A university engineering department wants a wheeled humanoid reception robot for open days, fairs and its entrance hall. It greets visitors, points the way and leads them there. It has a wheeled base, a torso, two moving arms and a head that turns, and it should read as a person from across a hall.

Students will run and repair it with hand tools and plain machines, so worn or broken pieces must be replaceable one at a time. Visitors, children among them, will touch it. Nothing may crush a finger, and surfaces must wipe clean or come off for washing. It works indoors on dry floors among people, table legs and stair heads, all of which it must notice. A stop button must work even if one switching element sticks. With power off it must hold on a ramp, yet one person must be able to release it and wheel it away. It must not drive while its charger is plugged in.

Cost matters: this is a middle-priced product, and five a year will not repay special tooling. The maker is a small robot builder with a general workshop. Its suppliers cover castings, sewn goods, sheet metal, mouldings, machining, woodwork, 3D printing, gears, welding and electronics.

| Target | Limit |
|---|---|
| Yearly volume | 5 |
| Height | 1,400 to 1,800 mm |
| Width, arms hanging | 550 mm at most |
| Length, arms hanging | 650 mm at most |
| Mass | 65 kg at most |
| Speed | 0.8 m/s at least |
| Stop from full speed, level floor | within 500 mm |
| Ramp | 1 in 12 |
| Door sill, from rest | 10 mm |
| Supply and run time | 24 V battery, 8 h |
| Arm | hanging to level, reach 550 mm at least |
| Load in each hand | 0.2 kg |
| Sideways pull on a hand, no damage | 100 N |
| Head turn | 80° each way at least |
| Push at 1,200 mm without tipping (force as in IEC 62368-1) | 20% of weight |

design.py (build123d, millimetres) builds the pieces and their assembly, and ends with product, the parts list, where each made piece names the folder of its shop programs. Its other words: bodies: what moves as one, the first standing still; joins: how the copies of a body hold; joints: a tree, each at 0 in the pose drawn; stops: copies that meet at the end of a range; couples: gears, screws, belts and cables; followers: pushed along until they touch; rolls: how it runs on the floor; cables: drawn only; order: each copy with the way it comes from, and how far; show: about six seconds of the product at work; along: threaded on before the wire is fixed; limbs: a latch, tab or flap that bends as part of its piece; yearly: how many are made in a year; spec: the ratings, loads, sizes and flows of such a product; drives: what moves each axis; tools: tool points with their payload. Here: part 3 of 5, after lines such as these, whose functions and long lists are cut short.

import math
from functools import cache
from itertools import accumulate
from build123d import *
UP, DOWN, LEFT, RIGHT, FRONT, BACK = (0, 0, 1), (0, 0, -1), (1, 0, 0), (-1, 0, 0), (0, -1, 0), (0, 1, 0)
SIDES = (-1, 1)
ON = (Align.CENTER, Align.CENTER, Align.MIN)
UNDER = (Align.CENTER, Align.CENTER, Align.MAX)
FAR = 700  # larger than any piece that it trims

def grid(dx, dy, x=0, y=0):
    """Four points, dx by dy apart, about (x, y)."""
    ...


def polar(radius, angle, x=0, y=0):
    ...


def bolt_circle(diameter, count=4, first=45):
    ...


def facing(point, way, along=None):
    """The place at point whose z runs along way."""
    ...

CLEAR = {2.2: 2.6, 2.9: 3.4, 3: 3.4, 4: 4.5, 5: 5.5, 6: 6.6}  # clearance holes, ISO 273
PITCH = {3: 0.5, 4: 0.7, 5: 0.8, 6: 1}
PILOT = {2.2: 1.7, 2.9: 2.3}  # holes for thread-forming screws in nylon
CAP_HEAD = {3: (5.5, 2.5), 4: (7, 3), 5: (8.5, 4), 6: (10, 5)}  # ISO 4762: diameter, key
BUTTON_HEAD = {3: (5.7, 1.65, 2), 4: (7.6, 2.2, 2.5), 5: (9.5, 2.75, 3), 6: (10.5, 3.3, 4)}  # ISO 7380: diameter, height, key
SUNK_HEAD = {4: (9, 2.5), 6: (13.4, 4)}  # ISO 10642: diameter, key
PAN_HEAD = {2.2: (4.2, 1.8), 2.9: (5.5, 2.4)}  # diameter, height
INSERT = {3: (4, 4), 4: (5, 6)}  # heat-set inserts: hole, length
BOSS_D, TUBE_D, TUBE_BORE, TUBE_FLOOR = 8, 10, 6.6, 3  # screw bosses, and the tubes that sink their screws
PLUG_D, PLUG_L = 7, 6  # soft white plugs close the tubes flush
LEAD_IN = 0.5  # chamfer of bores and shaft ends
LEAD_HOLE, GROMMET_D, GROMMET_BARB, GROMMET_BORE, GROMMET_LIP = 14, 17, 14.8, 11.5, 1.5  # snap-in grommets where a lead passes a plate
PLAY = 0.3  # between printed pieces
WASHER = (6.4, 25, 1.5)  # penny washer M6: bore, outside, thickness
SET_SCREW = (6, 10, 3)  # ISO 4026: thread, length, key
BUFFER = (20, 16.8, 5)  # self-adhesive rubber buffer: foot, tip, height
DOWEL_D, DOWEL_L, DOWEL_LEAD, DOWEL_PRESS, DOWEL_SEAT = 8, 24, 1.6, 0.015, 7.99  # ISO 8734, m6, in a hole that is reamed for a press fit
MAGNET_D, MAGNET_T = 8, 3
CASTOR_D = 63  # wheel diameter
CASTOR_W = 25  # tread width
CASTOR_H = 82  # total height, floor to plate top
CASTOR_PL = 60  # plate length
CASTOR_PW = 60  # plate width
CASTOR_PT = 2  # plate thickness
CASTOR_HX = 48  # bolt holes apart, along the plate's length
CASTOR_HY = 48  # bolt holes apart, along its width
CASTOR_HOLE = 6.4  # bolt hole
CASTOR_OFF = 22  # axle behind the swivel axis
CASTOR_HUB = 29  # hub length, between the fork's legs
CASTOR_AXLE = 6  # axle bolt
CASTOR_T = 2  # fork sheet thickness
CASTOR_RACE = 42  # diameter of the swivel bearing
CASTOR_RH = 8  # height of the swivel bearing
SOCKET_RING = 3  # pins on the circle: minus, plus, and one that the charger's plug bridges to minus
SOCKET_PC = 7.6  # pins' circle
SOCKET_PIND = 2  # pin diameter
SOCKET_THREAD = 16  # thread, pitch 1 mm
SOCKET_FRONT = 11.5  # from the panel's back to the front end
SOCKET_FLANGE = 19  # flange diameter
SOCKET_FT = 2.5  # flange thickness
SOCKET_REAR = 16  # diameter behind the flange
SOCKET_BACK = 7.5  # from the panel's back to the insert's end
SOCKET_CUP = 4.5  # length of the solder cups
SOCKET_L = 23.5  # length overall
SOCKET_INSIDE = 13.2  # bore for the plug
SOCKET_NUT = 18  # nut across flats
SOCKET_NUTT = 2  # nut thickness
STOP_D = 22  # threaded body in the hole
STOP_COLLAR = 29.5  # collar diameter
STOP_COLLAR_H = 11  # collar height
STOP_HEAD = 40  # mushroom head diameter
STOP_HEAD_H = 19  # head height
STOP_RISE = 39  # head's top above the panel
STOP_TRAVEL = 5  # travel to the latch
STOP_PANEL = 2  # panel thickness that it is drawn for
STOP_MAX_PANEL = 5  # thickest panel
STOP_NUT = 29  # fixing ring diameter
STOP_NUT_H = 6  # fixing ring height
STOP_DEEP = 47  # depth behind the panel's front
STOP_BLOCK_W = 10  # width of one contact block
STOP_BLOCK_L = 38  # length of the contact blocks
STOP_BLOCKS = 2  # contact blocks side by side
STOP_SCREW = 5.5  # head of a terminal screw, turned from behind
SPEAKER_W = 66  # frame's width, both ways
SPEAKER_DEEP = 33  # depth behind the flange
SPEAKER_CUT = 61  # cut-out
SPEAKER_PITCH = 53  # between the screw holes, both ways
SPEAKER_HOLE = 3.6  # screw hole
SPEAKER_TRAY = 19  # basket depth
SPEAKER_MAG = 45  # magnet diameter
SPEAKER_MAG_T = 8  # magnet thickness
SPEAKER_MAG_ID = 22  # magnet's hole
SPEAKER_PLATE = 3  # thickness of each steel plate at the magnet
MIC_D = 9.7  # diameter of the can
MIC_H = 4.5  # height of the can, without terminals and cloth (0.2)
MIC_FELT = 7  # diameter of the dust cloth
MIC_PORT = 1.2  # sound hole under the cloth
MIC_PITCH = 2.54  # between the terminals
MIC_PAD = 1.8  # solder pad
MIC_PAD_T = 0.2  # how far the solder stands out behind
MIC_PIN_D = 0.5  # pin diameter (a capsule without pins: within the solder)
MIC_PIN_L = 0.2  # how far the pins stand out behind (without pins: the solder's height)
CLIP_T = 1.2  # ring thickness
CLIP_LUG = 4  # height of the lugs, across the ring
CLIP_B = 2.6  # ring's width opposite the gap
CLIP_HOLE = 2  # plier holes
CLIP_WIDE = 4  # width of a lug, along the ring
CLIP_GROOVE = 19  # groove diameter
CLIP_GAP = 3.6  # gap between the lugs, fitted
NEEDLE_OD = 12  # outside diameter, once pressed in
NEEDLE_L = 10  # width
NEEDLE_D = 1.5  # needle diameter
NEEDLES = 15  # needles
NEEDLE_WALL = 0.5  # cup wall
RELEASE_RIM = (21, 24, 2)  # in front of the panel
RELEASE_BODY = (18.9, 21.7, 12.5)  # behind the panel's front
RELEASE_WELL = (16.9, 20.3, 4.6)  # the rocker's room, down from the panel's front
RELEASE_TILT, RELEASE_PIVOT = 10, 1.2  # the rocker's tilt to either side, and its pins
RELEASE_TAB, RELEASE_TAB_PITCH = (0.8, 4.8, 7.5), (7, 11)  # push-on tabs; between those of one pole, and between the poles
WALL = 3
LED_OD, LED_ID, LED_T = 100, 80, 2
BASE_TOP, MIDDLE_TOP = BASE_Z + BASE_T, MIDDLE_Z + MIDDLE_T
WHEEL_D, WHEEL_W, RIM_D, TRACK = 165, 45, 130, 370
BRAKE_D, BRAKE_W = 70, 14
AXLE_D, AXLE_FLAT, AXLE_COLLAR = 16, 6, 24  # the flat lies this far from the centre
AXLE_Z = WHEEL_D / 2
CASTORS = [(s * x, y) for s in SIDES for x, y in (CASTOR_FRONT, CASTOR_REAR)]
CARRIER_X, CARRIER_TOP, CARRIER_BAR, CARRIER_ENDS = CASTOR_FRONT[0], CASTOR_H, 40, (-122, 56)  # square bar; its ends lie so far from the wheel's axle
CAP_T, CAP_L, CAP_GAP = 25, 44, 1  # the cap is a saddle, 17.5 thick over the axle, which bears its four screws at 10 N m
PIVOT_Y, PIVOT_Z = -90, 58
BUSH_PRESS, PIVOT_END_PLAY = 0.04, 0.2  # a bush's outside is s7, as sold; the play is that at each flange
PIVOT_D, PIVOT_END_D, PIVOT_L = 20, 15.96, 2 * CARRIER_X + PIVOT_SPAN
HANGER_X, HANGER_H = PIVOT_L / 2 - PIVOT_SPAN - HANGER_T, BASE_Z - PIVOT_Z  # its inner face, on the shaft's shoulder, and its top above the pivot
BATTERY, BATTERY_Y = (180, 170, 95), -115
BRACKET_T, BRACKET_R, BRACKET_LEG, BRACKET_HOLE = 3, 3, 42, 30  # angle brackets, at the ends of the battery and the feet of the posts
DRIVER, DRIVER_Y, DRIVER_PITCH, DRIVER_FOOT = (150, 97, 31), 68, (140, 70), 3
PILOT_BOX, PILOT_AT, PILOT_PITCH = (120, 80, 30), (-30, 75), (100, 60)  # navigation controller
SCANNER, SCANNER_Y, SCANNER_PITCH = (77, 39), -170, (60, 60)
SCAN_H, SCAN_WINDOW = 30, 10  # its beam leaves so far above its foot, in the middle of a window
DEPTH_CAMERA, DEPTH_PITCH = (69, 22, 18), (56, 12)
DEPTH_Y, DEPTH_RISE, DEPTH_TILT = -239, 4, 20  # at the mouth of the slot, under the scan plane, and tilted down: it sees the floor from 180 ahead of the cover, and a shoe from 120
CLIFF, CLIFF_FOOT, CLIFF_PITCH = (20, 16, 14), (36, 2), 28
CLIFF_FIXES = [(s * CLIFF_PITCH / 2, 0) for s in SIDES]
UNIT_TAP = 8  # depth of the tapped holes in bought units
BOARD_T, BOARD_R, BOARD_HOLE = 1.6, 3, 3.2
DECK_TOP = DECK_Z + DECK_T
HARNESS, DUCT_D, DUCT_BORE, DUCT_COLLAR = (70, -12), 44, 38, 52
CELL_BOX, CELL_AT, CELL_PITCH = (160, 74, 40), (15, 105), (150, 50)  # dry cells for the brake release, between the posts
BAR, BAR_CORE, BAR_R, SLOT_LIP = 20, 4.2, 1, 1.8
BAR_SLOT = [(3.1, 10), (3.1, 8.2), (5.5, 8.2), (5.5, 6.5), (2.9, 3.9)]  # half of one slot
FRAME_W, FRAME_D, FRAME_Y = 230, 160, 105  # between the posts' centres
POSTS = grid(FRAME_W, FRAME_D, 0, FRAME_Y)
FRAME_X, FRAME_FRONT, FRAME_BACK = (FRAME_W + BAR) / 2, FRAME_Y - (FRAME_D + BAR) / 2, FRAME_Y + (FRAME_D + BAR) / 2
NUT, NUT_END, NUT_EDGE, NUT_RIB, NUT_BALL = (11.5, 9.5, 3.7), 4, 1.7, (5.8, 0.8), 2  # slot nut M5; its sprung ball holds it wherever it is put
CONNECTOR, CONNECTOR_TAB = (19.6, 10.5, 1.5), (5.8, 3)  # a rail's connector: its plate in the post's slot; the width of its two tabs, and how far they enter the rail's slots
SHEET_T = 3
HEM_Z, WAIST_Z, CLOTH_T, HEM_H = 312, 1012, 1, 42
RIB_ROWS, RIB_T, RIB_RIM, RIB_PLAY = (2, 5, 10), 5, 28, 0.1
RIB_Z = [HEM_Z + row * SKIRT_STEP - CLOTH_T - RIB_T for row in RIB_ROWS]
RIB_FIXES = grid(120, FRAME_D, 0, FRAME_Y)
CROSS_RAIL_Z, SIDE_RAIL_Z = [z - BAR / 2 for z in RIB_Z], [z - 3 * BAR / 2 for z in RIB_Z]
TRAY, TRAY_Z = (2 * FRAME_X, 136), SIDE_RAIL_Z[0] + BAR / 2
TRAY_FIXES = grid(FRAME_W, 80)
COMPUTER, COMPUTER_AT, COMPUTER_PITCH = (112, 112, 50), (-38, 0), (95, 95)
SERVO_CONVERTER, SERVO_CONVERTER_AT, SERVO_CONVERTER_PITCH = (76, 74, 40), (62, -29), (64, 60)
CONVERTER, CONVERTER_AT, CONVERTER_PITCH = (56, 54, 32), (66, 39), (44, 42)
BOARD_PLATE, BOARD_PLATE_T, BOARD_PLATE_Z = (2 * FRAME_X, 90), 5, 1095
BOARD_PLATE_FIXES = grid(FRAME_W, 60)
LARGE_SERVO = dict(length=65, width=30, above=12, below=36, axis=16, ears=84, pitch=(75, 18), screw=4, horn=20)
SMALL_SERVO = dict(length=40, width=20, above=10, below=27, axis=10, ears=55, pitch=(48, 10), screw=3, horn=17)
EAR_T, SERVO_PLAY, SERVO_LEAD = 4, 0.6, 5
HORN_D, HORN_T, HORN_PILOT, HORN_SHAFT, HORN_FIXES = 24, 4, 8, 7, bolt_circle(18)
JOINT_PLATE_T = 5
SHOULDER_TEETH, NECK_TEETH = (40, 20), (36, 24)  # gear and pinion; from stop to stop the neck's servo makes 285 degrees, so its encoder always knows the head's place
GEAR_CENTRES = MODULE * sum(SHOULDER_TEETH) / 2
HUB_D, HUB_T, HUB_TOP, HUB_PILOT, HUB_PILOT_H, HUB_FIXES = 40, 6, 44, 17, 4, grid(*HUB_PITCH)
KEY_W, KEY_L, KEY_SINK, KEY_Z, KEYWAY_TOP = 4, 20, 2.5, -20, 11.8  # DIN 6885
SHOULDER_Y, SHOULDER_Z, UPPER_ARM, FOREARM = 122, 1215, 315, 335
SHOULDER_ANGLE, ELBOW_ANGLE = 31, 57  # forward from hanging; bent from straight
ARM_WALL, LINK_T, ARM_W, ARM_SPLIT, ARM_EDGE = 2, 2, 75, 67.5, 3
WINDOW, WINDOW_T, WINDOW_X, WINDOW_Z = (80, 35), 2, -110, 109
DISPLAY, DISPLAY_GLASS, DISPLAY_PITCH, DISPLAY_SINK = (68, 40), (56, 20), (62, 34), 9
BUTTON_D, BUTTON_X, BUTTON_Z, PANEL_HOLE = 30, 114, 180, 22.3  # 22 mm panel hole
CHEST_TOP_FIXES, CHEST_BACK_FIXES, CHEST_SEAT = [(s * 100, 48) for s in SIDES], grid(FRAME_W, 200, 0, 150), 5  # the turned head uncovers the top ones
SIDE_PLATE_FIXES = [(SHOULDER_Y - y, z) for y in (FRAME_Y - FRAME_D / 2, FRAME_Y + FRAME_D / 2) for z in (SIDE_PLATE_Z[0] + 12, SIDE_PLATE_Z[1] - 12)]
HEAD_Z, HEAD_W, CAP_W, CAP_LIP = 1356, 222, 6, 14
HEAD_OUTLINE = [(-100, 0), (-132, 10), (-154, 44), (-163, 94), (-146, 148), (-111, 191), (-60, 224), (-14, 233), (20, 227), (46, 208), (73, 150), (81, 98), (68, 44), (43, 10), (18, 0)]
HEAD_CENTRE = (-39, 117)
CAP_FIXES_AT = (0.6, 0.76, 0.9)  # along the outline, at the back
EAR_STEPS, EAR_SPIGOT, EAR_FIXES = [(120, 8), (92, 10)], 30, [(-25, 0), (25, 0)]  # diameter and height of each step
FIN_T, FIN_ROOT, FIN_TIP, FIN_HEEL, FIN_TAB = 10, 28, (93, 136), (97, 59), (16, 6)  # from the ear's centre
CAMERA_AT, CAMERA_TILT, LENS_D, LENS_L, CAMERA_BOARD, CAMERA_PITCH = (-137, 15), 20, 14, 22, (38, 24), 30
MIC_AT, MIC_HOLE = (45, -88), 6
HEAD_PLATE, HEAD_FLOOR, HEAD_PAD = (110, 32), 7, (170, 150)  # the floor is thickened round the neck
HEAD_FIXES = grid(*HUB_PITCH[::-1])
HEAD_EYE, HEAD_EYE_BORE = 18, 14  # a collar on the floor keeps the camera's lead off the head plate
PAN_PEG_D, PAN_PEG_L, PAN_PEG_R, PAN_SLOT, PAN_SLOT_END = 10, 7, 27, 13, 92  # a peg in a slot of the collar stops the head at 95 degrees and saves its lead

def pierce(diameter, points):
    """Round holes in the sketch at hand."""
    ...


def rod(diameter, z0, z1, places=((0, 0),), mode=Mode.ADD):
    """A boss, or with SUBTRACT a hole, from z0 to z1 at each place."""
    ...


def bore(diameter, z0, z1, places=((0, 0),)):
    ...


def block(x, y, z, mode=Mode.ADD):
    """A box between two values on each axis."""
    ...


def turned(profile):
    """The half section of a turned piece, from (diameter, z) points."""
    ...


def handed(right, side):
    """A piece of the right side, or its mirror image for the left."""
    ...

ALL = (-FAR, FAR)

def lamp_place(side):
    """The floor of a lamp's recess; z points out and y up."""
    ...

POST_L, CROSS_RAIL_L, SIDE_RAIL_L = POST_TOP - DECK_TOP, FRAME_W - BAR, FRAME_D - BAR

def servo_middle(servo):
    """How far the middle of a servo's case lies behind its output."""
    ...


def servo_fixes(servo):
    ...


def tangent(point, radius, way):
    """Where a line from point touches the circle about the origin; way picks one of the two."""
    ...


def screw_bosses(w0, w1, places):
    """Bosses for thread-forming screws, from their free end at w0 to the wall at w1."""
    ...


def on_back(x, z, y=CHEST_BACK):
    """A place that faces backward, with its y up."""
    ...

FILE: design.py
# Head; its origin lies on the neck's axis, under the floor

def head_curve(inset):
    """The drum's outline in y and z, from the chin over the crown."""
    shrink = 1 - inset / HEAD_CENTRE[1]
    points = [Vector(0, *(c + (v - c) * shrink for v, c in zip(p, HEAD_CENTRE))) for p in HEAD_OUTLINE]
    run = [0, *accumulate((b - a).length for a, b in zip(points, points[1:]))]
    return Edge.make_spline(points, [Vector(FRONT), Vector(FRONT)], parameters=run, scale=False)


def head_section(inset, x):
    curve = head_curve(inset)
    return Pos(x, 0, 0) * Face(Wire([curve, Edge.make_line(curve @ 1, curve @ 0)]))


def cap_screw_places(x):
    curve = head_curve(0)
    return [facing(curve @ u + Vector(x, 0, 0), Vector(LEFT).cross(curve % u)) for u in CAP_FIXES_AT]


DRUM_X = HEAD_W / 2 - CAP_W

CAMERA_PLACE = facing((0, *CAMERA_AT), (0, *polar(1, 180 + CAMERA_TILT)), LEFT)
CAMERA_FIXES = [CAMERA_PLACE * Pos(s * CAMERA_PITCH / 2, 0) for s in SIDES]


@cache
def make_head_drum():
    with BuildPart() as fittings:
        rod(7, -LENS_L, 0, CAMERA_FIXES)
        rod(MIC_D + 2 * ARM_WALL, 0, WALL + MIC_H, [MIC_AT])
        Box(*HEAD_PAD, HEAD_FLOOR, align=ON)
        extrude(head_section(1, -DRUM_X), 2 * DRUM_X, dir=LEFT, mode=Mode.INTERSECT)
    with BuildPart() as drum:
        extrude(head_section(0, -DRUM_X), 2 * DRUM_X, dir=LEFT)
        extrude(head_section(WALL, -DRUM_X), 2 * DRUM_X, dir=LEFT, mode=Mode.SUBTRACT)
        add(fittings.part)
        rod(PAN_PEG_D, -PAN_PEG_L, 0, [(0, -PAN_PEG_R)])
        rod(HEAD_EYE, HEAD_FLOOR, HEAD_FLOOR + SHEET_T + 1)
        bore(HEAD_EYE_BORE, 0, HEAD_FLOOR + SHEET_T + 1)
        bore(HUB_PILOT + PLAY, 0, HUB_PILOT_H + PLAY)
        bore(CLEAR[4], 0, HEAD_FLOOR, HEAD_FIXES)
        bore(LENS_D + 1, -LENS_L, LENS_L, [CAMERA_PLACE])
        bore(PILOT[2.2], -LENS_L, 7 - LENS_L, CAMERA_FIXES)
        bore(MIC_D + 0.2, WALL, WALL + MIC_H, [MIC_AT])
        bore(MIC_HOLE, 0, WALL, [MIC_AT])
        bore(CLEAR[2.9], -2 * WALL, 1, [at for s in SIDES for at in cap_screw_places(s * (DRUM_X - CAP_LIP / 2))])
    return drum.part


def ear_place(side):
    """On a head cap; z points out, y up on the left and down on the right."""
    return facing((side * HEAD_W / 2, *HEAD_CENTRE), (side, 0, 0), BACK)


@cache
def make_head_cap(side):
    out, face = (side, 0, 0), side * DRUM_X
    places, ear = cap_screw_places(face - side * CAP_LIP / 2), ear_place(side)
    with BuildPart() as bosses:
        rod(BOSS_D, -4 * WALL, 0, places)
        extrude(head_section(WALL + PLAY + 1, face), -CAP_LIP, dir=out, mode=Mode.INTERSECT)
    with BuildPart() as cap:
        extrude(head_section(0, face), CAP_W, dir=out)
        fillet(cap.faces().sort_by(Axis((0, 0, 0), out))[-1].edges(), CAP_W - 1.5)
        extrude(head_section(WALL + PLAY, face), -CAP_LIP, dir=out)
        extrude(head_section(WALL + PLAY + ARM_WALL, face - side * CAP_LIP), CAP_LIP + CAP_W - WALL, dir=out, mode=Mode.SUBTRACT)
        add(bosses.part)
        bore(PILOT[2.9], -4 * WALL, 0, places)
        bore(EAR_SPIGOT + PLAY, -WALL, 0, [ear])
        bore(CLEAR[2.9], -WALL, 0, [ear * Pos(p) for p in EAR_FIXES])
    return cap.part


EAR_H = sum(height for _, height in EAR_STEPS)


@cache
def make_ear_boss():
    (outer, low), (inner, _) = EAR_STEPS
    with BuildPart() as boss:
        revolve(turned([(0, 0), (outer, 0), (outer, low), (inner, low), (inner, EAR_H), (0, EAR_H)]), Axis.Z)
        fillet([e for e in boss.edges().filter_by(GeomType.CIRCLE) if (round(2 * e.radius), round(e.arc_center.Z)) in ((outer, low), (inner, EAR_H))], 2.5)
        bore(outer - 2 * WALL, 0, low - WALL)
        bore(inner - 2 * WALL, 0, EAR_H - WALL)
        rod(EAR_SPIGOT, -WALL, EAR_H - WALL)
        bore(EAR_SPIGOT - 2 * WALL, -WALL, EAR_H - WALL)
        screw_bosses(0, EAR_H - WALL, EAR_FIXES)
        with Locations((0, 0, EAR_H)):
            Box(FIN_TAB[0] + PLAY, FIN_TAB[1] + PLAY, 2 * WALL, mode=Mode.SUBTRACT)
    return boss.part


@cache
def make_ear_fin(side):
    tip, heel = ((x, -y) for x, y in (FIN_TIP, FIN_HEEL))
    upper, lower = tangent(tip, FIN_ROOT, -1), tangent(heel, FIN_ROOT, 1)
    with BuildPart() as fin:
        with BuildSketch() as blade:
            Polygon(upper, tip, heel, lower, align=None)
            Circle(FIN_ROOT)
            fillet([v for v in blade.vertices() if v.X > 2 * FIN_ROOT], 2)
        extrude(amount=FIN_T)
        chamfer(fin.edges().group_by(Axis.Z)[-1], 1)
        Box(*FIN_TAB, 2 * WALL, align=UNDER)
    return handed(fin.part, side)


@cache
def make_head_plate():
    with BuildPart() as plate:
        with BuildSketch():
            RectangleRounded(*HEAD_PLATE, 8)
            Circle(HEAD_EYE / 2 + PLAY, mode=Mode.SUBTRACT)
            pierce(CLEAR[4], HEAD_FIXES)
        extrude(amount=SHEET_T)
    return plate.part


# Standard parts and bought units

def shank(d, length):
    tip = 0.12 * min(d, 5)
    return [(0, -length), (d - 2 * tip, -length), (d, tip - length), (d, 0)]


def key_socket(flats, top, depth):
    with BuildSketch(Plane.XY.offset(top - depth)) as socket:
        RegularPolygon(flats / 2, 6, major_radius=False)
    return socket.sketch


@cache
def make_cap_screw(d, length):
    head, key = CAP_HEAD[d]
    with BuildPart() as screw:
        revolve(turned([*shank(d, length), (head, 0), (head, 0.9 * d), (0.9 * head, d), (0, d)]), Axis.Z)
        extrude(key_socket(key, d, 0.55 * d), d, mode=Mode.SUBTRACT)
    return screw.part


@cache
def make_button_screw(d, length):
    head, height, key = BUTTON_HEAD[d]
    with BuildPart() as screw:
        revolve(turned([*shank(d, length), (head, 0), (head, 0.15 * height), (0.85 * head, 0.55 * height), (0.5 * head, height), (0, height)]), Axis.Z)
        extrude(key_socket(key, height, 0.6 * height), d, mode=Mode.SUBTRACT)
    return screw.part


@cache
def make_sunk_screw(d, length):
    """The top of its head lies on z = 0."""
    head, key = SUNK_HEAD[d]
    with BuildPart() as screw:
        revolve(turned([*shank(d, length)[:-1], (d, (d - head) / 2), (head, 0), (0, 0)]), Axis.Z)
        extrude(key_socket(key, 0, 0.45 * d), d, mode=Mode.SUBTRACT)
    return screw.part


@cache
def make_set_screw():
    """Its top lies on z = 0."""
    d, length, key = SET_SCREW
    with BuildPart() as screw:
        revolve(turned([*shank(d, length), (0, 0)]), Axis.Z)
        extrude(key_socket(key, 0, 0.65 * d), d, mode=Mode.SUBTRACT)
    return screw.part


@cache
def make_buffer():
    """It sticks on z = 0, and points down."""
    foot, tip, height = BUFFER
    with BuildPart() as buffer:
        Cone(tip / 2, foot / 2, height, align=UNDER)
    return buffer.part


@cache
def make_rail_connector():
    """The rail ends on z = 0. The plate bears under the lips of the post's slot, which runs along x, and its tabs keep the rail from twisting."""
    (length, width, thick), (tab, reach) = CONNECTOR, CONNECTOR_TAB
    with BuildPart() as connector:
        with Locations((0, 0, SLOT_LIP)):
            Box(length, width, thick, align=ON)
        for side in SIDES:
            block((side * (length / 2 - thick), side * length / 2), (-tab / 2, tab / 2), (-reach, SLOT_LIP))
        bore(CLEAR[5], 0, BAR)
    return connector.part


@cache
def make_dowel():
    """Its lead-in lies on z = 0."""
    d = DOWEL_D + DOWEL_PRESS
    with BuildPart() as dowel:
        revolve(turned([(0, 0), (d - DOWEL_LEAD / 2, 0), (d, DOWEL_LEAD), (d, DOWEL_L), (0, DOWEL_L)]), Axis.Z)
        fillet(dowel.edges().sort_by(Axis.Z)[-1], 0.08 * DOWEL_D)
    return dowel.part


@cache
def make_magnet():
    with BuildPart() as magnet:
        rod(MAGNET_D, 0, MAGNET_T)
        chamfer(magnet.edges().filter_by(GeomType.CIRCLE), 0.15)
    return magnet.part


@cache
def make_tapping_screw(d, length):
    head, height = PAN_HEAD[d]
    with BuildPart() as screw:
        revolve(turned([(0, -length), (0.2 * d, -length), (d, 0.8 * d - length), (d, 0), (head, 0), (head, 0.6 * height), (0.65 * head, height), (0, height)]), Axis.Z)
        with Locations((0, 0, height)), PolarLocations(0, 2, angular_range=180):
            Box(0.55 * head, 0.12 * head, height, mode=Mode.SUBTRACT)
    return screw.part


@cache
def make_nut(d, flats, height):
    with BuildPart() as nut:
        extrude(key_socket(flats, 0, 0), height)
        bore(d, 0, height)
    return nut.part


@cache
def make_washer():
    hole, outside, thickness = WASHER
    with BuildPart() as washer:
        rod(outside, 0, thickness)
        bore(hole, 0, thickness)
    return washer.part


@cache
def make_insert(d):
    outside, length = INSERT[d]
    with BuildPart() as insert:
        rod(outside, -length, 0)
        bore(d, -length, 0)
    return insert.part


@cache
def make_slot_nut():
    """Its shoulders bear under the slot's lips on z = 0; the ball is drawn as the slot's floor presses it in."""
    (length, width, thick), (neck, rib), floor = NUT, NUT_RIB, BAR_SLOT[-1][1] - BAR / 2 + SLOT_LIP
    half = [(neck / 2, rib), (neck / 2, 0), (width / 2, 0), (width / 2, -NUT_EDGE), (width / 2 - thick + NUT_EDGE, -thick)]
    with BuildPart() as nut:
        with BuildSketch(Plane.YZ.offset(-NUT_END)):
            Polygon(*half[::-1], *[(-y, z) for y, z in half], align=None)
        extrude(amount=length)
        with Locations((length - NUT_END - NUT_BALL, 0, floor + NUT_BALL / 2)):
            Sphere(NUT_BALL / 2)
        bore(5, -thick, rib)
    return nut.part


@cache
def make_inner_ring(bearing):
    hole, ring, _, width, *_ = bearing
    with BuildPart() as inner:
        rod(ring, 0, width)
        bore(hole, 0, width)
        chamfer(inner.edges().filter_by(GeomType.CIRCLE).group_by(SortBy.RADIUS)[0], 0.3)
    return inner.part


@cache
def make_outer_ring(bearing):
    """With its balls and shields; a flange lies on z = 0."""
    _, ring, outside, width, *flange = bearing
    with BuildPart() as outer:
        rod(outside, 0, width)
        chamfer(outer.edges().filter_by(GeomType.CIRCLE), 0.3)
        if flange:
            rod(flange[0], 0, flange[1])
        bore(ring + 0.1, 0, width)
        bore(0.9 * outside, 0, 0.3)
        bore(0.9 * outside, width - 0.3, width)
    return outer.part


@cache
def make_needle_cup():
    with BuildPart() as cup:
        rod(NEEDLE_OD, 0, NEEDLE_L)
        fillet(cup.edges().filter_by(GeomType.CIRCLE), 0.8 * NEEDLE_WALL)
        bore(NEEDLE_OD - 2 * NEEDLE_WALL, NEEDLE_WALL, NEEDLE_L - NEEDLE_WALL)
        bore(DOWEL_D + 0.4 * NEEDLE_D, 0, NEEDLE_L)  # the lips keep the cage in
    return cup.part


@cache
def make_needles():
    circle = DOWEL_D + NEEDLE_D
    with BuildPart() as needles:
        rod(circle + 0.5 * NEEDLE_D, NEEDLE_WALL + 0.1, NEEDLE_L - NEEDLE_WALL - 0.1)  # the cage
        bore(circle - 0.4 * NEEDLE_D, 0, NEEDLE_L)
        rod(NEEDLE_D - 0.04, 2 * NEEDLE_WALL, NEEDLE_L - 2 * NEEDLE_WALL, bolt_circle(circle, NEEDLES))
    return needles.part


@cache
def make_bush(size):
    """The underside of its flange lies on z = 0."""
    hole, outside, length, flange, thickness = size
    with BuildPart() as bush:
        rod(outside + BUSH_PRESS, thickness - length, 0)
        rod(flange, 0, thickness)
        bore(hole, -length, length)
        rims = bush.edges().filter_by(GeomType.CIRCLE).group_by(Axis.Z)
        chamfer(rims[0] + rims[-1], 0.4)
    return bush.part


@cache
def make_grommet(panel):
    neck, top = LEAD_HOLE - 0.1, panel + GROMMET_LIP
    with BuildPart() as grommet:
        revolve(turned([(GROMMET_BORE, top), (GROMMET_D, top), (GROMMET_D, panel), (neck, panel), (neck, 0), (GROMMET_BARB, 0), (neck - 1, -2 * GROMMET_LIP), (GROMMET_BORE, -2 * GROMMET_LIP)]), Axis.Z)
        fillet(grommet.edges().group_by(Axis.Z)[-1], 1)
        with PolarLocations(0, 2, angular_range=180), Locations((0, 0, panel - 1)):
            Box(GROMMET_D, 1, FAR, align=UNDER, mode=Mode.SUBTRACT)
    return grommet.part


@cache
def make_screw_plug():
    with BuildPart() as plug:
        rod(PLUG_D, -PLUG_L, 0)
        chamfer(plug.edges().sort_by(Axis.Z)[0], LEAD_IN)
    return plug.part


@cache
def make_key():
    with BuildPart() as key:
        with BuildSketch():
            SlotOverall(KEY_L, KEY_W)
        extrude(amount=KEY_W)
        chamfer(key.edges().filter_by(Plane.XY), 0.2)
    return key.part


def make_servo_case(servo):
    """The ears' underside lies on z = 0, the output on the z axis and the long end toward -x."""
    with BuildPart() as case:
        for length, z0, z1, radius in ((servo["length"], -servo["below"], servo["above"], 2), (servo["ears"], 0, EAR_T, 4)):
            with BuildSketch(Plane.XY.offset(z0)):
                with Locations((-servo_middle(servo), 0)):
                    RectangleRounded(length, servo["width"], radius)
            extrude(amount=z1 - z0)
        rod(2 * HORN_SHAFT, servo["above"], servo["above"] + 2)
        bore(HORN_SHAFT + 0.1, servo["above"] - 6, FAR)
        bore(CLEAR[servo["screw"]], 0, EAR_T, servo_fixes(servo))
        with Locations((servo["axis"], 0, SERVO_LEAD - servo["below"])):
            Box(4, 9, 5, mode=Mode.SUBTRACT)  # keyed socket
    return case.part


def make_servo_output(servo):
    """The output shaft with its round horn."""
    top = servo["horn"]
    with BuildPart() as output:
        rod(HORN_SHAFT, servo["above"] - 6, top)
        rod(HORN_D, top - HORN_T, top)
        rod(HORN_PILOT - 0.05, top, top + 1.5)
        bore(3, top - HORN_T, top, HORN_FIXES)
    return output.part


AXLE_END = TRACK / 2 - CARRIER_X + CARRIER_BAR / 2 + 2  # from the wheel's middle
STATOR_D, STATOR_W = 112, 30


@cache
def make_hub_stator():
    """The fixed axle with its windings and its brake; z points outward and the flat lies toward y."""
    collar, brake = CARRIER_X + CARRIER_BAR / 2 - TRACK / 2, -WHEEL_W / 2 - 0.5
    with BuildPart() as stator:
        rod(AXLE_D, -AXLE_END, collar)
        block(ALL, (AXLE_FLAT, FAR), (-AXLE_END, collar), Mode.SUBTRACT)
        rod(AXLE_COLLAR, collar, WHEEL_W / 2 - 4)
        rod(BRAKE_D, brake - BRAKE_W, brake)
        rod(STATOR_D, -STATOR_W / 2, STATOR_W / 2)
        bore(8, -AXLE_END, 4 - AXLE_END)  # the lead leaves here
    return stator.part


@cache
def make_hub_rotor():
    half = WHEEL_W / 2
    with BuildPart() as rotor:
        rod(RIM_D, -half, half)
        chamfer(rotor.edges().filter_by(GeomType.CIRCLE), 2)
        bore(STATOR_D + 1, -STATOR_W / 2 - 0.5, STATOR_W / 2 + 0.5)
        bore(AXLE_COLLAR + 0.1, -half, half - 3.9)
        bore(7, -half, 2 - half, bolt_circle(STATOR_D, 6))
    return rotor.part


@cache
def make_tyre():
    with BuildPart() as tyre:
        rod(WHEEL_D, 2 - WHEEL_W / 2, WHEEL_W / 2 - 2)
        fillet(tyre.edges().filter_by(GeomType.CIRCLE), 10)
        bore(RIM_D, -WHEEL_W, WHEEL_W)
        for z in (-7, 5):
            revolve(turned([(WHEEL_D - 4, z), (FAR, z), (FAR, z + 2), (WHEEL_D - 4, z + 2)]), Axis.Z, mode=Mode.SUBTRACT)
    return tyre.part


def cased_unit(size, radius, thread=0, pitch=None, sockets=(), fins=0):
    """A bought unit that stands on z = 0, with tapped holes underneath, cooling fins on top and sockets in its sides."""
    with BuildPart() as unit:
        with BuildSketch():
            RectangleRounded(*size[:2], radius)
        extrude(amount=size[2])
        if thread:
            bore(thread, 0, UNIT_TAP, grid(*pitch))
        if fins:
            with Locations((0, 0, size[2])), GridLocations(size[0] / (fins + 1), 0, fins, 1):
                Box(3, size[1], 8, mode=Mode.SUBTRACT)
        for point, way, *heavy in sockets:
            with Locations(facing(point, way, BACK if way == UP else UP)):
                Box(8, 16 if heavy else 11, 4, mode=Mode.SUBTRACT)
    return unit.part


def socket(size, way, along, height):
    """A socket on the side of a unit that faces way."""
    return (way[0] * size[0] / 2 + abs(way[1]) * along, way[1] * size[1] / 2 + abs(way[0]) * along, height), way


BATTERY_SOCKET = (*socket(BATTERY, BACK, -62, 80), "XT60")
DRIVER_SOCKETS = {name: ((x, y, DRIVER[2]), UP, *heavy) for name, x, y, *heavy in (("supply", 43, 34, "XT60"), ("enable", 11, 34), ("hold", -16, 34), ("bus", -43, 34), ("right", -43, -34), ("left", 43, -34))}
PILOT_SOCKETS = {name: socket(PILOT_BOX, way, along, 16) for name, way, along in (
    ("supply", BACK, -2), ("bus", BACK, 13), ("watch", BACK, -40), ("right cliff", FRONT, -45), ("left cliff", FRONT, -30), ("scanner", FRONT, -10), ("strip", FRONT, 10),
    ("depth", FRONT, 30), ("network", RIGHT, 0))}
COMPUTER_SOCKETS = {name: socket(COMPUTER, FRONT, x, 38) for name, x in (("network", 38), ("supply", 19), ("board", 0), ("sound", -19), ("camera", -38))}
CONVERTER_SOCKETS = {name: ((x, 0, CONVERTER[2]), UP) for name, x in (("in", 12), ("out", -12))}
SERVO_CONVERTER_SOCKETS = {name: ((x, y, SERVO_CONVERTER[2]), UP, *heavy) for name, x, y, *heavy in (("in", 16, 0, "XT60"), ("out", -16, 0, "XT60"), ("enable", 0, -20))}
DEPTH_SOCKET, CLIFF_SOCKETS = socket(DEPTH_CAMERA, RIGHT, 0, 9), [((s * 4.5, 0, 0), DOWN) for s in SIDES]
CELL_SOCKET = socket(CELL_BOX, FRONT, HARNESS[0] - CELL_AT[0], 12)  # in line with the cable duct


@cache
def make_battery():
    return cased_unit(BATTERY, 6, sockets=[BATTERY_SOCKET])


@cache
def make_motor_driver():
    with BuildPart() as driver:
        add(cased_unit((DRIVER[0] - BAR, *DRIVER[1:]), 2, sockets=DRIVER_SOCKETS.values(), fins=11))
        Box(*DRIVER[:2], DRIVER_FOOT, align=ON)
        bore(CLEAR[4], 0, DRIVER_FOOT, grid(*DRIVER_PITCH))
    return driver.part


@cache
def make_dry_cell_box():
    """Two holders of eight AA cells, under one lid."""
    with BuildPart() as box:
        add(cased_unit((CELL_BOX[0] - BAR, *CELL_BOX[1:]), 3, sockets=[CELL_SOCKET]))
        Box(*CELL_BOX[:2], DRIVER_FOOT, align=ON)
        bore(CLEAR[4], 0, DRIVER_FOOT, grid(*CELL_PITCH))
    return box.part


@cache
def make_navigation_controller():
    return cased_unit(PILOT_BOX, 5, 4, PILOT_PITCH, PILOT_SOCKETS.values(), 7)


@cache
def make_computer():
    return cased_unit(COMPUTER, 10, 3, COMPUTER_PITCH, COMPUTER_SOCKETS.values(), 9)


@cache
def make_converter():
    return cased_unit(CONVERTER, 3, 3, CONVERTER_PITCH, CONVERTER_SOCKETS.values(), 6)


@cache
def make_servo_converter():
    return cased_unit(SERVO_CONVERTER, 3, 3, SERVO_CONVERTER_PITCH, SERVO_CONVERTER_SOCKETS.values(), 8)


@cache
def make_depth_camera():
    with BuildPart() as camera:
        add(cased_unit(DEPTH_CAMERA, 3, 3, DEPTH_PITCH, [DEPTH_SOCKET]))
        bore(7, -1, 0, [facing((x, -DEPTH_CAMERA[1] / 2, 12), FRONT) for x in (-20, 0, 20)])  # two lenses and the projector
    return camera.part


@cache
def make_cliff_sensor():
    """It looks along z; the bus runs in and out at its back."""
    with BuildPart() as sensor:
        add(cased_unit(CLIFF, 2))
        Box(CLIFF_FOOT[0], CLIFF[1], CLIFF_FOOT[1], align=ON)
        bore(CLEAR[2.2], 0, CLIFF_FOOT[1], CLIFF_FIXES)
        with Locations(*[spot for spot, _ in CLIFF_SOCKETS]):
            Box(7, 5, 4, mode=Mode.SUBTRACT)  # keyed sockets
        bore(6, CLIFF[2] - 1, CLIFF[2], [(s * 4, 0) for s in SIDES])
    return sensor.part


SCANNER_BASE = (SCANNER[0], SCANNER[0], 18)
SCANNER_SOCKET = socket(SCANNER_BASE, BACK, 0, 12)


@cache
def make_laser_scanner():
    with BuildPart() as scanner:
        add(cased_unit(SCANNER_BASE, 12, 3, SCANNER_PITCH, [SCANNER_SOCKET]))
        rod(SCANNER[0] - 6, SCANNER_BASE[2], SCANNER[1])
        fillet(scanner.edges().sort_by(Axis.Z)[-1], 3)
        revolve(turned([(d, SCAN_H + s * SCAN_WINDOW / 2) for d, s in ((SCANNER[0] - 7, -1), (FAR, -1), (FAR, 1), (SCANNER[0] - 7, 1))]), Axis.Z, mode=Mode.SUBTRACT)
    return scanner.part


@cache
def make_led_ring():
    with BuildPart() as ring:
        rod(LED_OD, 0, LED_T)
        bore(LED_ID, 0, LED_T)
    return ring.part


@cache
def make_main_switch():
    with BuildPart() as switch:
        Box(21, 15, 2, align=ON)
        Box(19, 12.7, 11, align=UNDER)
        with BuildSketch(Plane.XZ):
            Polygon((-8, 2), (8, 2), (8, 5), (0, 3), (-8, 3), align=None)
        extrude(amount=5, both=True)
        with Locations(*[(s * 3.5, 0, -11) for s in SIDES]):
            Box(0.8, 4.8, 6, align=UNDER)
    return switch.part


RELEASE_TABS = grid(*RELEASE_TAB_PITCH, RELEASE_TAB_PITCH[0] / 2)
RELEASE_AXIS = facing((0, 0, RELEASE_RIM[2] / 2), BACK, LEFT)


@cache
def make_release_housing():
    """Its rim lies on the panel, at z = 0."""
    length, width, depth = RELEASE_BODY
    with BuildPart() as housing:
        Box(*RELEASE_RIM, align=ON)
        fillet(housing.edges().filter_by(Axis.Z), 1)
        chamfer(housing.faces().sort_by(Axis.Z)[-1].edges(), LEAD_IN)
        Box(*RELEASE_BODY, align=UNDER)
        with BuildSketch(Plane.XZ):  # snap wedges at both ends
            Polygon((length / 2 - 0.1, -0.8), (length / 2 - 0.1, -8), (length / 2 + 0.7, -2.9), align=None)
            mirror(about=Plane.YZ)
        extrude(amount=width / 4, both=True)
        Box(*RELEASE_WELL[:2], 2 * RELEASE_WELL[2], mode=Mode.SUBTRACT)
        bore(RELEASE_PIVOT + 0.1, 0.3 - width / 2, width / 2 - 0.3, [RELEASE_AXIS])
        with Locations(*[(x, y, -depth) for x, y in RELEASE_TABS]):
            Box(*RELEASE_TAB, align=UNDER)
    return housing.part


@cache
def make_release_rocker():
    """Drawn off."""
    radius, valley = RELEASE_WELL[0] / 2 - 0.15, RELEASE_RIM[2] / 2 + 0.3
    peak = valley + radius * math.tan(math.radians(RELEASE_TILT))
    with BuildPart() as rocker:
        with BuildSketch(Plane(RELEASE_AXIS).rotated((0, -RELEASE_TILT, 0))):
            Circle(radius)
            Polygon((0, -valley), (radius, -peak), (radius, 2), (-radius, 2), (-radius, -peak), align=None, mode=Mode.INTERSECT)
        extrude(amount=RELEASE_WELL[1] / 2 - 0.15, both=True)
        rod(RELEASE_PIVOT, 0.35 - RELEASE_BODY[1] / 2, RELEASE_BODY[1] / 2 - 0.35, [RELEASE_AXIS])
    return rocker.part


@cache
def make_start_button():
    """A sealed piezo key, which has no moving part."""
    with BuildPart() as button:
        rod(BUTTON_D, 0, 3)
        fillet(button.edges().sort_by(Axis.Z)[-1], 1.5)
        bore(BUTTON_D - 10, 2.4, 3)
        rod(22, -18, 0)
    return button.part


@cache
def make_display():
    """The board's face lies on z = 0."""
    with BuildPart() as display:
        Box(*DISPLAY, BOARD_T, align=UNDER)
        Box(*DISPLAY_GLASS, DISPLAY_SINK - WINDOW_T - 1, align=ON)
        Box(12, 6, BOARD_T + 6, align=UNDER)
        bore(CLEAR[2.2], -BOARD_T, 0, grid(*DISPLAY_PITCH))
    return display.part


@cache
def make_camera():
    """The front of its lens lies on z = 0."""
    with BuildPart() as camera:
        rod(LENS_D, -LENS_L, 0)
        bore(LENS_D - 5, -1, 0)
        with Locations((0, 0, -LENS_L)):
            Box(*CAMERA_BOARD, BOARD_T, align=UNDER)
            Box(8, 4, BOARD_T + 5, align=UNDER)  # a small plug, which passes the neck's shaft
        bore(CLEAR[2.2], -LENS_L - BOARD_T, -LENS_L, [(s * CAMERA_PITCH / 2, 0) for s in SIDES])
    return camera.part


@cache
def make_castor_plate():
    with BuildPart() as plate:
        with Locations((0, 0, -CASTOR_PT / 2)):
            Box(CASTOR_PL, CASTOR_PW, CASTOR_PT)
        fillet(plate.edges().filter_by(Axis.Z), 2.5 * CASTOR_PT)
        with GridLocations(CASTOR_HX, CASTOR_HY, 2, 2):
            Hole(CASTOR_HOLE / 2)
        with Locations((0, 0, -CASTOR_PT)):  # upper ball race
            Cone(0.36 * CASTOR_RACE, 0.46 * CASTOR_RACE, 0.45 * CASTOR_RH, rotation=(180, 0, 0), align=(Align.CENTER, Align.CENTER, Align.MIN))
        floor = CASTOR_PT + CASTOR_RH + CASTOR_T
        rod(CASTOR_AXLE + 2, -floor - 0.2, -CASTOR_PT)  # king pin, riveted under the fork
        with Locations((0, 0, -floor - 0.2)):
            Cone(0.8 * CASTOR_AXLE + 1, 0.6 * CASTOR_AXLE, 0.3 * CASTOR_AXLE, rotation=(180, 0, 0), align=(Align.CENTER, Align.CENTER, Align.MIN))
        Cylinder(0.8 * CASTOR_AXLE, CASTOR_PT, mode=Mode.SUBTRACT)  # the pin's head lies sunk in the plate
    return plate.part


@cache
def make_castor_fork():
    top, axle = -CASTOR_PT - CASTOR_RH, CASTOR_D / 2 - CASTOR_H
    with BuildPart() as fork:
        with BuildSketch(Plane.YZ):  # bent sheet: a crown and two legs
            with Locations((0, top - CASTOR_H)):
                RectangleRounded(CASTOR_HUB + 2 * CASTOR_T, 2 * CASTOR_H, 2.5 * CASTOR_T)
                RectangleRounded(CASTOR_HUB, 2 * CASTOR_H - 2 * CASTOR_T, 1.5 * CASTOR_T, mode=Mode.SUBTRACT)
        extrude(amount=2 * CASTOR_D, both=True)
        with BuildSketch(Plane.XZ):  # outline from the side
            with Locations((-CASTOR_OFF, axle)):
                Circle(1.3 * CASTOR_AXLE)
            with Locations((0, top - CASTOR_RH / 2)):
                Rectangle(CASTOR_RACE, CASTOR_RH)
            make_hull()
        extrude(amount=CASTOR_D, both=True, mode=Mode.INTERSECT)
        with Locations((0, 0, top)):  # lower ball race
            Cone(CASTOR_RACE / 2, 0.46 * CASTOR_RACE, 0.5 * CASTOR_RH, align=(Align.CENTER, Align.CENTER, Align.MIN))
        with Locations((0, 0, top)):
            Cylinder(CASTOR_AXLE / 2 + 1.1, 3 * CASTOR_RH, mode=Mode.SUBTRACT)
        with Locations(Location((-CASTOR_OFF, 0, axle), (90, 0, 0))):
            Cylinder(CASTOR_AXLE / 2, CASTOR_HUB + 2 * CASTOR_T + 1.6 * CASTOR_AXLE)
        for side in (-1, 1):  # bolt head and nut
            with BuildSketch(Plane((-CASTOR_OFF, side * (CASTOR_HUB / 2 + CASTOR_T), axle), (1, 0, 0), (0, side, 0))):
                RegularPolygon(0.8 * CASTOR_AXLE, 6, major_radius=False)
            extrude(amount=0.65 * CASTOR_AXLE)
    return fork.part


@cache
def make_castor_wheel():
    with BuildPart() as wheel:
        with Locations(Location((-CASTOR_OFF, 0, CASTOR_D / 2 - CASTOR_H), (90, 0, 0))):
            Cylinder(CASTOR_D / 2, CASTOR_W)
        fillet(wheel.edges().filter_by(GeomType.CIRCLE), 0.16 * CASTOR_W)
        for side in (-1, 1):
            with Locations(Location((-CASTOR_OFF, side * CASTOR_W / 2, CASTOR_D / 2 - CASTOR_H), (90, 0, 0))):
                Cylinder(0.38 * CASTOR_D, 0.06 * CASTOR_W, mode=Mode.SUBTRACT)  # the rim lies in from the tread
                Cylinder(0.33 * CASTOR_D, 0.6 * CASTOR_W, mode=Mode.SUBTRACT)
        with Locations(Location((-CASTOR_OFF, 0, CASTOR_D / 2 - CASTOR_H), (90, 0, 0))):
            Cylinder(0.9 * CASTOR_AXLE + 2, CASTOR_HUB - 0.4)
            Cylinder(CASTOR_AXLE / 2 + 0.1, 2 * CASTOR_HUB, mode=Mode.SUBTRACT)
    return wheel.part


@cache
def make_standoff(size):
    thread, height, stud, flats, depth = size
    pitch = PITCH[thread]
    with BuildPart() as standoff:
        rod(1.18 * flats, 0, height)
        chamfer(standoff.edges().filter_by(GeomType.CIRCLE), 0.08 * flats)  # turned ends, which cut the hexagon's corners
        with BuildSketch():
            RegularPolygon(flats / 2, 6, major_radius=False, rotation=30)
        extrude(amount=height, mode=Mode.INTERSECT)
        bore(thread, height - depth, height)
        rod(thread - 1.3 * pitch, -1.5 * pitch, 0)  # undercut
        rod(thread, -stud, -1.5 * pitch)
        chamfer(standoff.edges().group_by(Axis.Z)[0], 0.6 * pitch)
    return standoff.part


@cache
def make_socket_shell():
    with BuildPart() as shell:
        with BuildSketch(Plane.XY.offset(-SOCKET_BACK)):
            Circle(SOCKET_REAR / 2)
        extrude(amount=SOCKET_BACK)
        with BuildSketch(Plane.XY.offset(-SOCKET_FT)):
            Circle(SOCKET_FLANGE / 2)
        extrude(amount=SOCKET_FT)
        with BuildSketch():
            Circle(SOCKET_THREAD / 2)
        extrude(amount=SOCKET_FRONT)
        chamfer(shell.faces().sort_by(Axis.Z)[-1].edges(), 0.4)
        Cylinder(SOCKET_INSIDE / 2, 3 * SOCKET_L, mode=Mode.SUBTRACT)
        with Locations((0, SOCKET_INSIDE / 2, 0)):  # the slot for the plug's key
            Box(2.2, 1.2, SOCKET_FRONT + 1, align=(Align.CENTER, Align.CENTER, Align.MIN), mode=Mode.SUBTRACT)
    return shell.part


@cache
def make_socket_insert():
    with BuildPart() as insert:
        with Locations((0, 0, -SOCKET_BACK)):
            Cylinder(SOCKET_INSIDE / 2 - 0.03, SOCKET_BACK + 1, align=(Align.CENTER, Align.CENTER, Align.MIN))
        with PolarLocations(SOCKET_PC / 2, SOCKET_RING, start_angle=90 + 180 / SOCKET_RING):
            Cylinder(SOCKET_PIND / 2 + 0.03, 3 * SOCKET_L, mode=Mode.SUBTRACT)
    return insert.part


@cache
def make_socket_pins():
    with BuildPart() as pins:
        with BuildSketch(Plane.XY.offset(-SOCKET_BACK - SOCKET_CUP)):
            with PolarLocations(SOCKET_PC / 2, SOCKET_RING, start_angle=90 + 180 / SOCKET_RING):
                Circle(SOCKET_PIND / 2)
        extrude(amount=SOCKET_L - 2)
        chamfer(pins.faces().group_by(Axis.Z)[-1].edges(), 0.2 * SOCKET_PIND)
        with BuildSketch(Plane.XY.offset(-SOCKET_BACK - SOCKET_CUP)):  # hollow ends for the solder
            with PolarLocations(SOCKET_PC / 2, SOCKET_RING, start_angle=90 + 180 / SOCKET_RING):
                Circle(0.32 * SOCKET_PIND)
        extrude(amount=SOCKET_CUP - 0.5, mode=Mode.SUBTRACT)
    return pins.part


@cache
def make_socket_nut():
    with BuildPart() as nut:
        with BuildSketch(Plane.XY.offset(2)):
            RegularPolygon(SOCKET_NUT / 2, 6, major_radius=False)
            Circle(SOCKET_THREAD / 2 + 0.04, mode=Mode.SUBTRACT)
        extrude(amount=SOCKET_NUTT)
    return nut.part


@cache
def make_stop_body():
    with BuildPart() as body:
        Cylinder(STOP_COLLAR / 2, STOP_COLLAR_H, align=(Align.CENTER, Align.CENTER, Align.MIN))
        fillet(body.edges().group_by(Axis.Z)[-1], 1.2)
        Cylinder(STOP_D / 2, STOP_MAX_PANEL + STOP_NUT_H + 2, rotation=(180, 0, 0), align=(Align.CENTER, Align.CENTER, Align.MIN))
        with Locations((0, 0, STOP_COLLAR_H)):
            Cylinder(0.41 * STOP_D + 0.15, 2 * STOP_TRAVEL + 2, mode=Mode.SUBTRACT)  # the head's stem slides here
    return body.part


@cache
def make_stop_head():
    with BuildPart() as head:
        with Locations((0, 0, STOP_RISE - STOP_HEAD_H / 2)):
            Cylinder(STOP_HEAD / 2, STOP_HEAD_H)
        fillet(head.edges().group_by(Axis.Z)[-1], 0.5 * STOP_HEAD_H)
        fillet(head.edges().group_by(Axis.Z)[0], 1.5)
        with Locations((0, 0, STOP_COLLAR_H - 0.8)):
            Cylinder(0.41 * STOP_D, STOP_RISE - STOP_COLLAR_H - 2, align=(Align.CENTER, Align.CENTER, Align.MIN))
        with BuildSketch(Plane.XY.offset(STOP_RISE)):  # arrows that show the way to turn
            for a in (0, 120, 240):
                SlotArc(CenterArc((0, 0), 0.19 * STOP_HEAD, a, 60), 0.035 * STOP_HEAD)
                with Locations(Location((0.19 * STOP_HEAD * math.cos(math.radians(a)), 0.19 * STOP_HEAD * math.sin(math.radians(a)), 0), (0, 0, a + 30))):
                    RegularPolygon(0.07 * STOP_HEAD, 3)
        extrude(amount=-0.7, mode=Mode.SUBTRACT)
    return head.part


@cache
def make_stop_nut():
    with BuildPart() as nut:
        with Locations((0, 0, -STOP_PANEL - STOP_NUT_H / 2)):
            Cylinder(STOP_NUT / 2, STOP_NUT_H)
            with PolarLocations(STOP_NUT / 2, 12):
                Cylinder(0.05 * STOP_NUT, STOP_NUT_H, mode=Mode.SUBTRACT)
            Cylinder(STOP_D / 2, STOP_NUT_H, mode=Mode.SUBTRACT)
    return nut.part

@cache
def make_stop_contacts():
    top = -STOP_MAX_PANEL - STOP_NUT_H - 2
    with BuildPart() as contacts:
        with Locations((0, 0, top - 3)):
            Box(STOP_COLLAR, STOP_COLLAR, 6)  # coupling on the body's end
        fillet(contacts.edges().filter_by(Axis.Z), 2)
        with Locations((0, 0, (top - 6 - STOP_DEEP) / 2)):
            with GridLocations(STOP_BLOCK_W, 0, STOP_BLOCKS, 1):
                Box(STOP_BLOCK_W - 0.3, STOP_BLOCK_L, STOP_DEEP + top - 6)
        with GridLocations(STOP_BLOCK_W, STOP_BLOCK_L, STOP_BLOCKS, 2):
            with Locations((0, 0, 8 - STOP_DEEP)):
                Box(4.5, 12, 4.5, mode=Mode.SUBTRACT)  # the wire goes in at the block's end
        with GridLocations(STOP_BLOCK_W, STOP_BLOCK_L - 10, STOP_BLOCKS, 2):
            with Locations((0, 0, -STOP_DEEP)):
                Cylinder(STOP_SCREW / 2 + 0.5, 6, mode=Mode.SUBTRACT)
            with Locations((0, 0, 2.2 - STOP_DEEP)):
                Cylinder(STOP_SCREW / 2, 2.4)  # terminal screw, sunk
            with Locations((0, 0, 1 - STOP_DEEP)):
                Box(STOP_SCREW, 1, 1.6, mode=Mode.SUBTRACT)
    return contacts.part


@cache
def make_speaker_frame():
    a, b = SPEAKER_CUT / 2 - 1.5, min(SPEAKER_MAG / 2 + 3, SPEAKER_CUT / 2 - 2)
    with BuildPart() as frame:
        with BuildSketch(Plane.XZ):  # 0.8 mm sheet, pressed to a bowl
            with BuildLine():
                Polyline((0, -SPEAKER_TRAY), (b, -SPEAKER_TRAY), (a + 0.9, 0), (a + 0.9, 0.8), (a, 0.8), (b - 0.9, -SPEAKER_TRAY + 0.8), (0, -SPEAKER_TRAY + 0.8), close=True)
            make_face()
        revolve(axis=Axis.Z)
        with PolarLocations((a + b) / 2, 4):
            with Locations((0, 0, -SPEAKER_TRAY * 0.48)):
                Box(12, SPEAKER_CUT * 0.42, SPEAKER_TRAY * 0.5, mode=Mode.SUBTRACT)  # windows behind the cone
        with BuildSketch():
            with BuildSketch(mode=Mode.PRIVATE) as rounds:
                Circle(SPEAKER_W / 2)
                with GridLocations(SPEAKER_PITCH, SPEAKER_PITCH, 2, 2):
                    Circle(SPEAKER_HOLE)
            make_hull(rounds.sketch.edges())
            Circle(a, mode=Mode.SUBTRACT)
            with GridLocations(SPEAKER_PITCH, SPEAKER_PITCH, 2, 2):
                Circle(SPEAKER_HOLE / 2, mode=Mode.SUBTRACT)
        extrude(amount=0.8)
        with Locations((0, 0, -SPEAKER_TRAY), (0, 0, -SPEAKER_TRAY - SPEAKER_PLATE - SPEAKER_MAG_T)):
            Cylinder(SPEAKER_MAG / 2 - 1, SPEAKER_PLATE, align=(Align.CENTER, Align.CENTER, Align.MAX))
        with Locations((0, 0, -SPEAKER_TRAY)):
            Cylinder(SPEAKER_MAG_ID / 2 - 2, SPEAKER_DEEP - SPEAKER_TRAY, align=(Align.CENTER, Align.CENTER, Align.MAX))  # the pole
    return frame.part


@cache
def make_speaker_magnet():
    with BuildPart() as magnet:
        with Locations((0, 0, -SPEAKER_TRAY - SPEAKER_PLATE)):
            Cylinder(SPEAKER_MAG / 2, SPEAKER_MAG_T, align=(Align.CENTER, Align.CENTER, Align.MAX))
            Cylinder(SPEAKER_MAG_ID / 2, SPEAKER_MAG_T, align=(Align.CENTER, Align.CENTER, Align.MAX), mode=Mode.SUBTRACT)
        chamfer(magnet.edges().filter_by(GeomType.CIRCLE), 0.5)
    return magnet.part


@cache
def make_speaker_cone():
    a, c, low, roll = SPEAKER_CUT / 2 - 1.5, SPEAKER_MAG_ID / 2 - 1.4, -SPEAKER_TRAY + 2.5, 0.08 * SPEAKER_W
    with BuildPart() as cone:
        with BuildSketch(Plane.XZ):  # edge, half-round roll, cone and dust cap: one curve drawn twice, 0.4 mm apart
            with BuildLine():
                for z in (0.8, 1.2):
                    Line((a + 1.5, z), (a - 0.5, z))
                    ThreePointArc((a - 0.5, z), (a - 0.5 - roll / 2, z + 0.35 * roll), (a - 0.5 - roll, z))
                    Line((a - 0.5 - roll, z), (c, low + z))
                    ThreePointArc((c, low + z), (c / 2, low + z + 0.26 * c), (0, low + z + 0.35 * c))
                Line((a + 1.5, 0.8), (a + 1.5, 1.2))
                Line((0, low + 0.35 * c + 0.8), (0, low + 0.35 * c + 1.2))
            make_face()
        revolve(axis=Axis.Z)
        with BuildSketch(Plane.XY.offset(0.8)):  # the card ring that holds the edge down
            Circle(SPEAKER_W / 2 - 0.5)
            Circle(a + 0.5, mode=Mode.SUBTRACT)
            with GridLocations(SPEAKER_PITCH, SPEAKER_PITCH, 2, 2):
                Circle(SPEAKER_HOLE, mode=Mode.SUBTRACT)
        extrude(amount=1.2)
    return cone.part


@cache
def make_speaker_terminals():
    inner = SPEAKER_MAG / 2 - 0.9
    long = min(SPEAKER_CUT / 2 - 0.8, SPEAKER_MAG / 2 + 8) - inner  # so that the tags pass the cut-out
    with BuildPart() as terminals:
        with Locations((0, -inner, -SPEAKER_TRAY)):
            Box(10, 2.8, 1, align=(Align.CENTER, Align.MAX, Align.MAX))  # fibre board under the bowl's floor
        with Locations((-3, -inner, -SPEAKER_TRAY - 1), (3, -inner, -SPEAKER_TRAY - 1)):
            Box(2.4, long, 0.5, align=(Align.CENTER, Align.MAX, Align.MAX))
    return terminals.part


@cache
def make_mic_can():
    with BuildPart() as can:
        Cylinder(MIC_D / 2, MIC_H, align=(Align.CENTER, Align.CENTER, Align.MIN))
        fillet(can.edges().group_by(Axis.Z)[-1], 0.25)
        fillet(can.edges().group_by(Axis.Z)[0], 0.15)  # the edge is rolled over the board
        Cylinder(MIC_D / 2 - 0.6, 0.2, align=(Align.CENTER, Align.CENTER, Align.MIN), mode=Mode.SUBTRACT)
        with Locations((0, 0, 0.2)):
            Cylinder(MIC_D / 2 - 0.2, MIC_H - 0.4, align=(Align.CENTER, Align.CENTER, Align.MIN), mode=Mode.SUBTRACT)
        with Locations((0, 0, MIC_H)):
            Cylinder(MIC_PORT / 2, 1, mode=Mode.SUBTRACT)
    return can.part


@cache
def make_mic_cloth():
    with BuildPart() as cloth:
        with Locations((0, 0, MIC_H)):
            Cylinder(MIC_FELT / 2, 0.2, align=(Align.CENTER, Align.CENTER, Align.MIN))
    return cloth.part


@cache
def make_mic_board():
    with BuildPart() as board:
        with Locations((0, 0, 0.2)):
            Cylinder(MIC_D / 2 - 0.2, 0.4, align=(Align.CENTER, Align.CENTER, Align.MIN))
    return board.part


@cache
def make_mic_terminals():
    with BuildPart() as terminals:
        with Locations((-MIC_PITCH / 2, 0, 0.2), (MIC_PITCH / 2, 0, 0.2)):
            Cylinder(MIC_PAD / 2, MIC_PAD_T + 0.2, align=(Align.CENTER, Align.CENTER, Align.MAX))
            Cylinder(MIC_PIN_D / 2, MIC_PIN_L + 0.2, align=(Align.CENTER, Align.CENTER, Align.MAX))
        with Locations((MIC_PITCH / 2, 0, 0.2)):  # the track that joins ground to the can
            Box(MIC_D / 2 - 0.6 - MIC_PITCH / 2, MIC_PAD / 2, 0.05, align=(Align.MIN, Align.CENTER, Align.MAX))
    return terminals.part


@cache
def make_circlip():
    inner = CLIP_GROOVE / 2  # it sits on the groove's floor
    across = CLIP_GAP / 2 + CLIP_WIDE / 2  # from the middle to a plier hole
    with BuildPart() as ring:
        with BuildSketch() as flat:
            with Locations((0, 0.2 * CLIP_B)):
                Circle(inner + 0.8 * CLIP_B)  # off centre: the ring thins towards its lugs
            with Locations((-across, -0.6 * inner), (across, -0.6 * inner)):
                Rectangle(CLIP_WIDE, inner + CLIP_LUG, align=(Align.CENTER, Align.MAX))
            Circle(inner + CLIP_LUG, mode=Mode.INTERSECT)
            Circle(inner, mode=Mode.SUBTRACT)
            Rectangle(CLIP_GAP, inner + 2 * CLIP_LUG, align=(Align.CENTER, Align.MAX), mode=Mode.SUBTRACT)
            fillet(flat.vertices(), 0.15 * CLIP_B)
            down = math.sqrt((inner + CLIP_LUG - CLIP_HOLE) ** 2 - across**2)
            with Locations((-across, -down), (across, -down)):
                Circle(CLIP_HOLE / 2, mode=Mode.SUBTRACT)  # for the pliers
        extrude(amount=CLIP_T)
    return ring.part


# Where each copy stands

FLIP = Rot(180, 0, 0)


def above(points, z, frame=Pos()):
    """Places at height z that face up."""
    return [frame * Pos(x, y, z) for x, y in points]


def below(points, z, frame=Pos()):
    return [at * FLIP for at in above(points, z, frame)]


def each(frames, *places):
    """The places in every one of the frames."""
    return [frame * at for frame in frames for at in places]


def lifted(places, z):
    return each(places, Pos(0, 0, z))


CARRIERS = [Pos(s * CARRIER_X, 0, CARRIER_TOP) for s in SIDES]
WHEELS = [facing((s * TRACK / 2, 0, AXLE_Z), (s, 0, 0), (0, -s, 0)) for s in SIDES]
PIVOT = facing((0, PIVOT_Y, PIVOT_Z), LEFT, UP)
PIVOT_ENDS = [facing((s * PIVOT_L / 2, PIVOT_Y, PIVOT_Z), (s, 0, 0)) for s in SIDES]
HANGERS = [facing((s * HANGER_X, PIVOT_Y, PIVOT_Z), (-s, 0, 0), UP) for s in SIDES]
CAPS = lifted(CARRIERS, CAP_GAP)
CASTOR_PLACES = each(above(CASTORS, CASTOR_H), Rot(0, 0, -90))
CRADLE = Pos(0, DEPTH_Y, MIDDLE_TOP)
LAMPS = [lamp_place(s) for s in SIDES]
TRAY_PLACE, CHEST, HEAD = Pos(0, FRAME_Y, TRAY_Z), Pos(0, 0, WAIST_Z), Pos(0, SHOULDER_Y, HEAD_Z)
BOARD_PLATE_PLACE = on_back(0, BOARD_PLATE_Z, FRAME_FRONT)
POST_YS = [FRAME_Y + s * FRAME_D / 2 for s in SIDES]
CROSS_RAILS = [facing((-CROSS_RAIL_L / 2, y, z), LEFT, UP) for z in CROSS_RAIL_Z for y in POST_YS]
SIDE_RAILS = [facing((s * FRAME_W / 2, FRAME_FRONT + BAR, z), BACK, UP) for z in SIDE_RAIL_Z for s in SIDES]
RAIL_ENDS = each(CROSS_RAILS, FLIP, Pos(0, 0, CROSS_RAIL_L)) + each(SIDE_RAILS, FLIP, Pos(0, 0, SIDE_RAIL_L))

# Where a screw meets a slot nut: on the extrusion's face, with x along the slot
SLOTS = {
    "Bracket": [facing((math.copysign(FRAME_X, x), y, DECK_TOP + BRACKET_HOLE), (x, 0, 0), UP) for x, y in POSTS],
    "Tray": each(above(TRAY_FIXES, 0, TRAY_PLACE), Rot(0, 0, 90)),
    "Rib": [Pos(x, y, z) for z in RIB_Z for x, y in sorted(RIB_FIXES, key=lambda p: p[1])],
    "Board plate": [facing((x, FRAME_FRONT, BOARD_PLATE_Z + z), FRONT, UP) for x, z in BOARD_PLATE_FIXES],
    "Side plate": [facing((s * FRAME_X, SHOULDER_Y - y, SHOULDER_Z + z), (s, 0, 0), UP) for s in SIDES for y, z in SIDE_PLATE_FIXES],
    "Chest": [facing((x, FRAME_BACK, WAIST_Z + z), BACK, UP) for x, z in CHEST_BACK_FIXES],
}
SLOT_GRIP = {"Bracket": BRACKET_T, "Tray": SHEET_T, "Rib": RIB_T, "Board plate": BOARD_PLATE_T, "Side plate": JOINT_PLATE_T, "Chest": CHEST_SEAT}

# The three geared joints: right shoulder, left shoulder, neck
JOINTS = [facing((s * (FRAME_X + JOINT_PLATE_T), SHOULDER_Y, SHOULDER_Z), (s, 0, 0), FRONT) for s in SIDES] + [facing((0, SHOULDER_Y, HEAD_Z - HUB_TOP), UP, FRONT)]
JOINT_SERVOS = [LARGE_SERVO, LARGE_SERVO, SMALL_SERVO]
JOINT_TEETH = [SHOULDER_TEETH, SHOULDER_TEETH, NECK_TEETH]
JOINT_TURNS = [s * (90 - SHOULDER_ANGLE) for s in SIDES] + [0]
SHAFTS = [at * Rot(0, 0, turn) for at, turn in zip(JOINTS, JOINT_TURNS)]
PINION_AXES = each(JOINTS, Pos(GEAR_CENTRES, 0, -JOINT_PLATE_T))
SERVOS = [at * Rot(0, 0, turn) * FLIP for at, turn in zip(PINION_AXES, (90, -90, 90))]
HORNS = [at * Rot(0, 0, (180 - gear * turn) / pinion) * FLIP for at, turn, (gear, pinion) in zip(PINION_AXES, JOINT_TURNS, JOINT_TEETH)]
PINIONS = [at * Pos(0, 0, servo["horn"]) for at, servo in zip(HORNS, JOINT_SERVOS)]
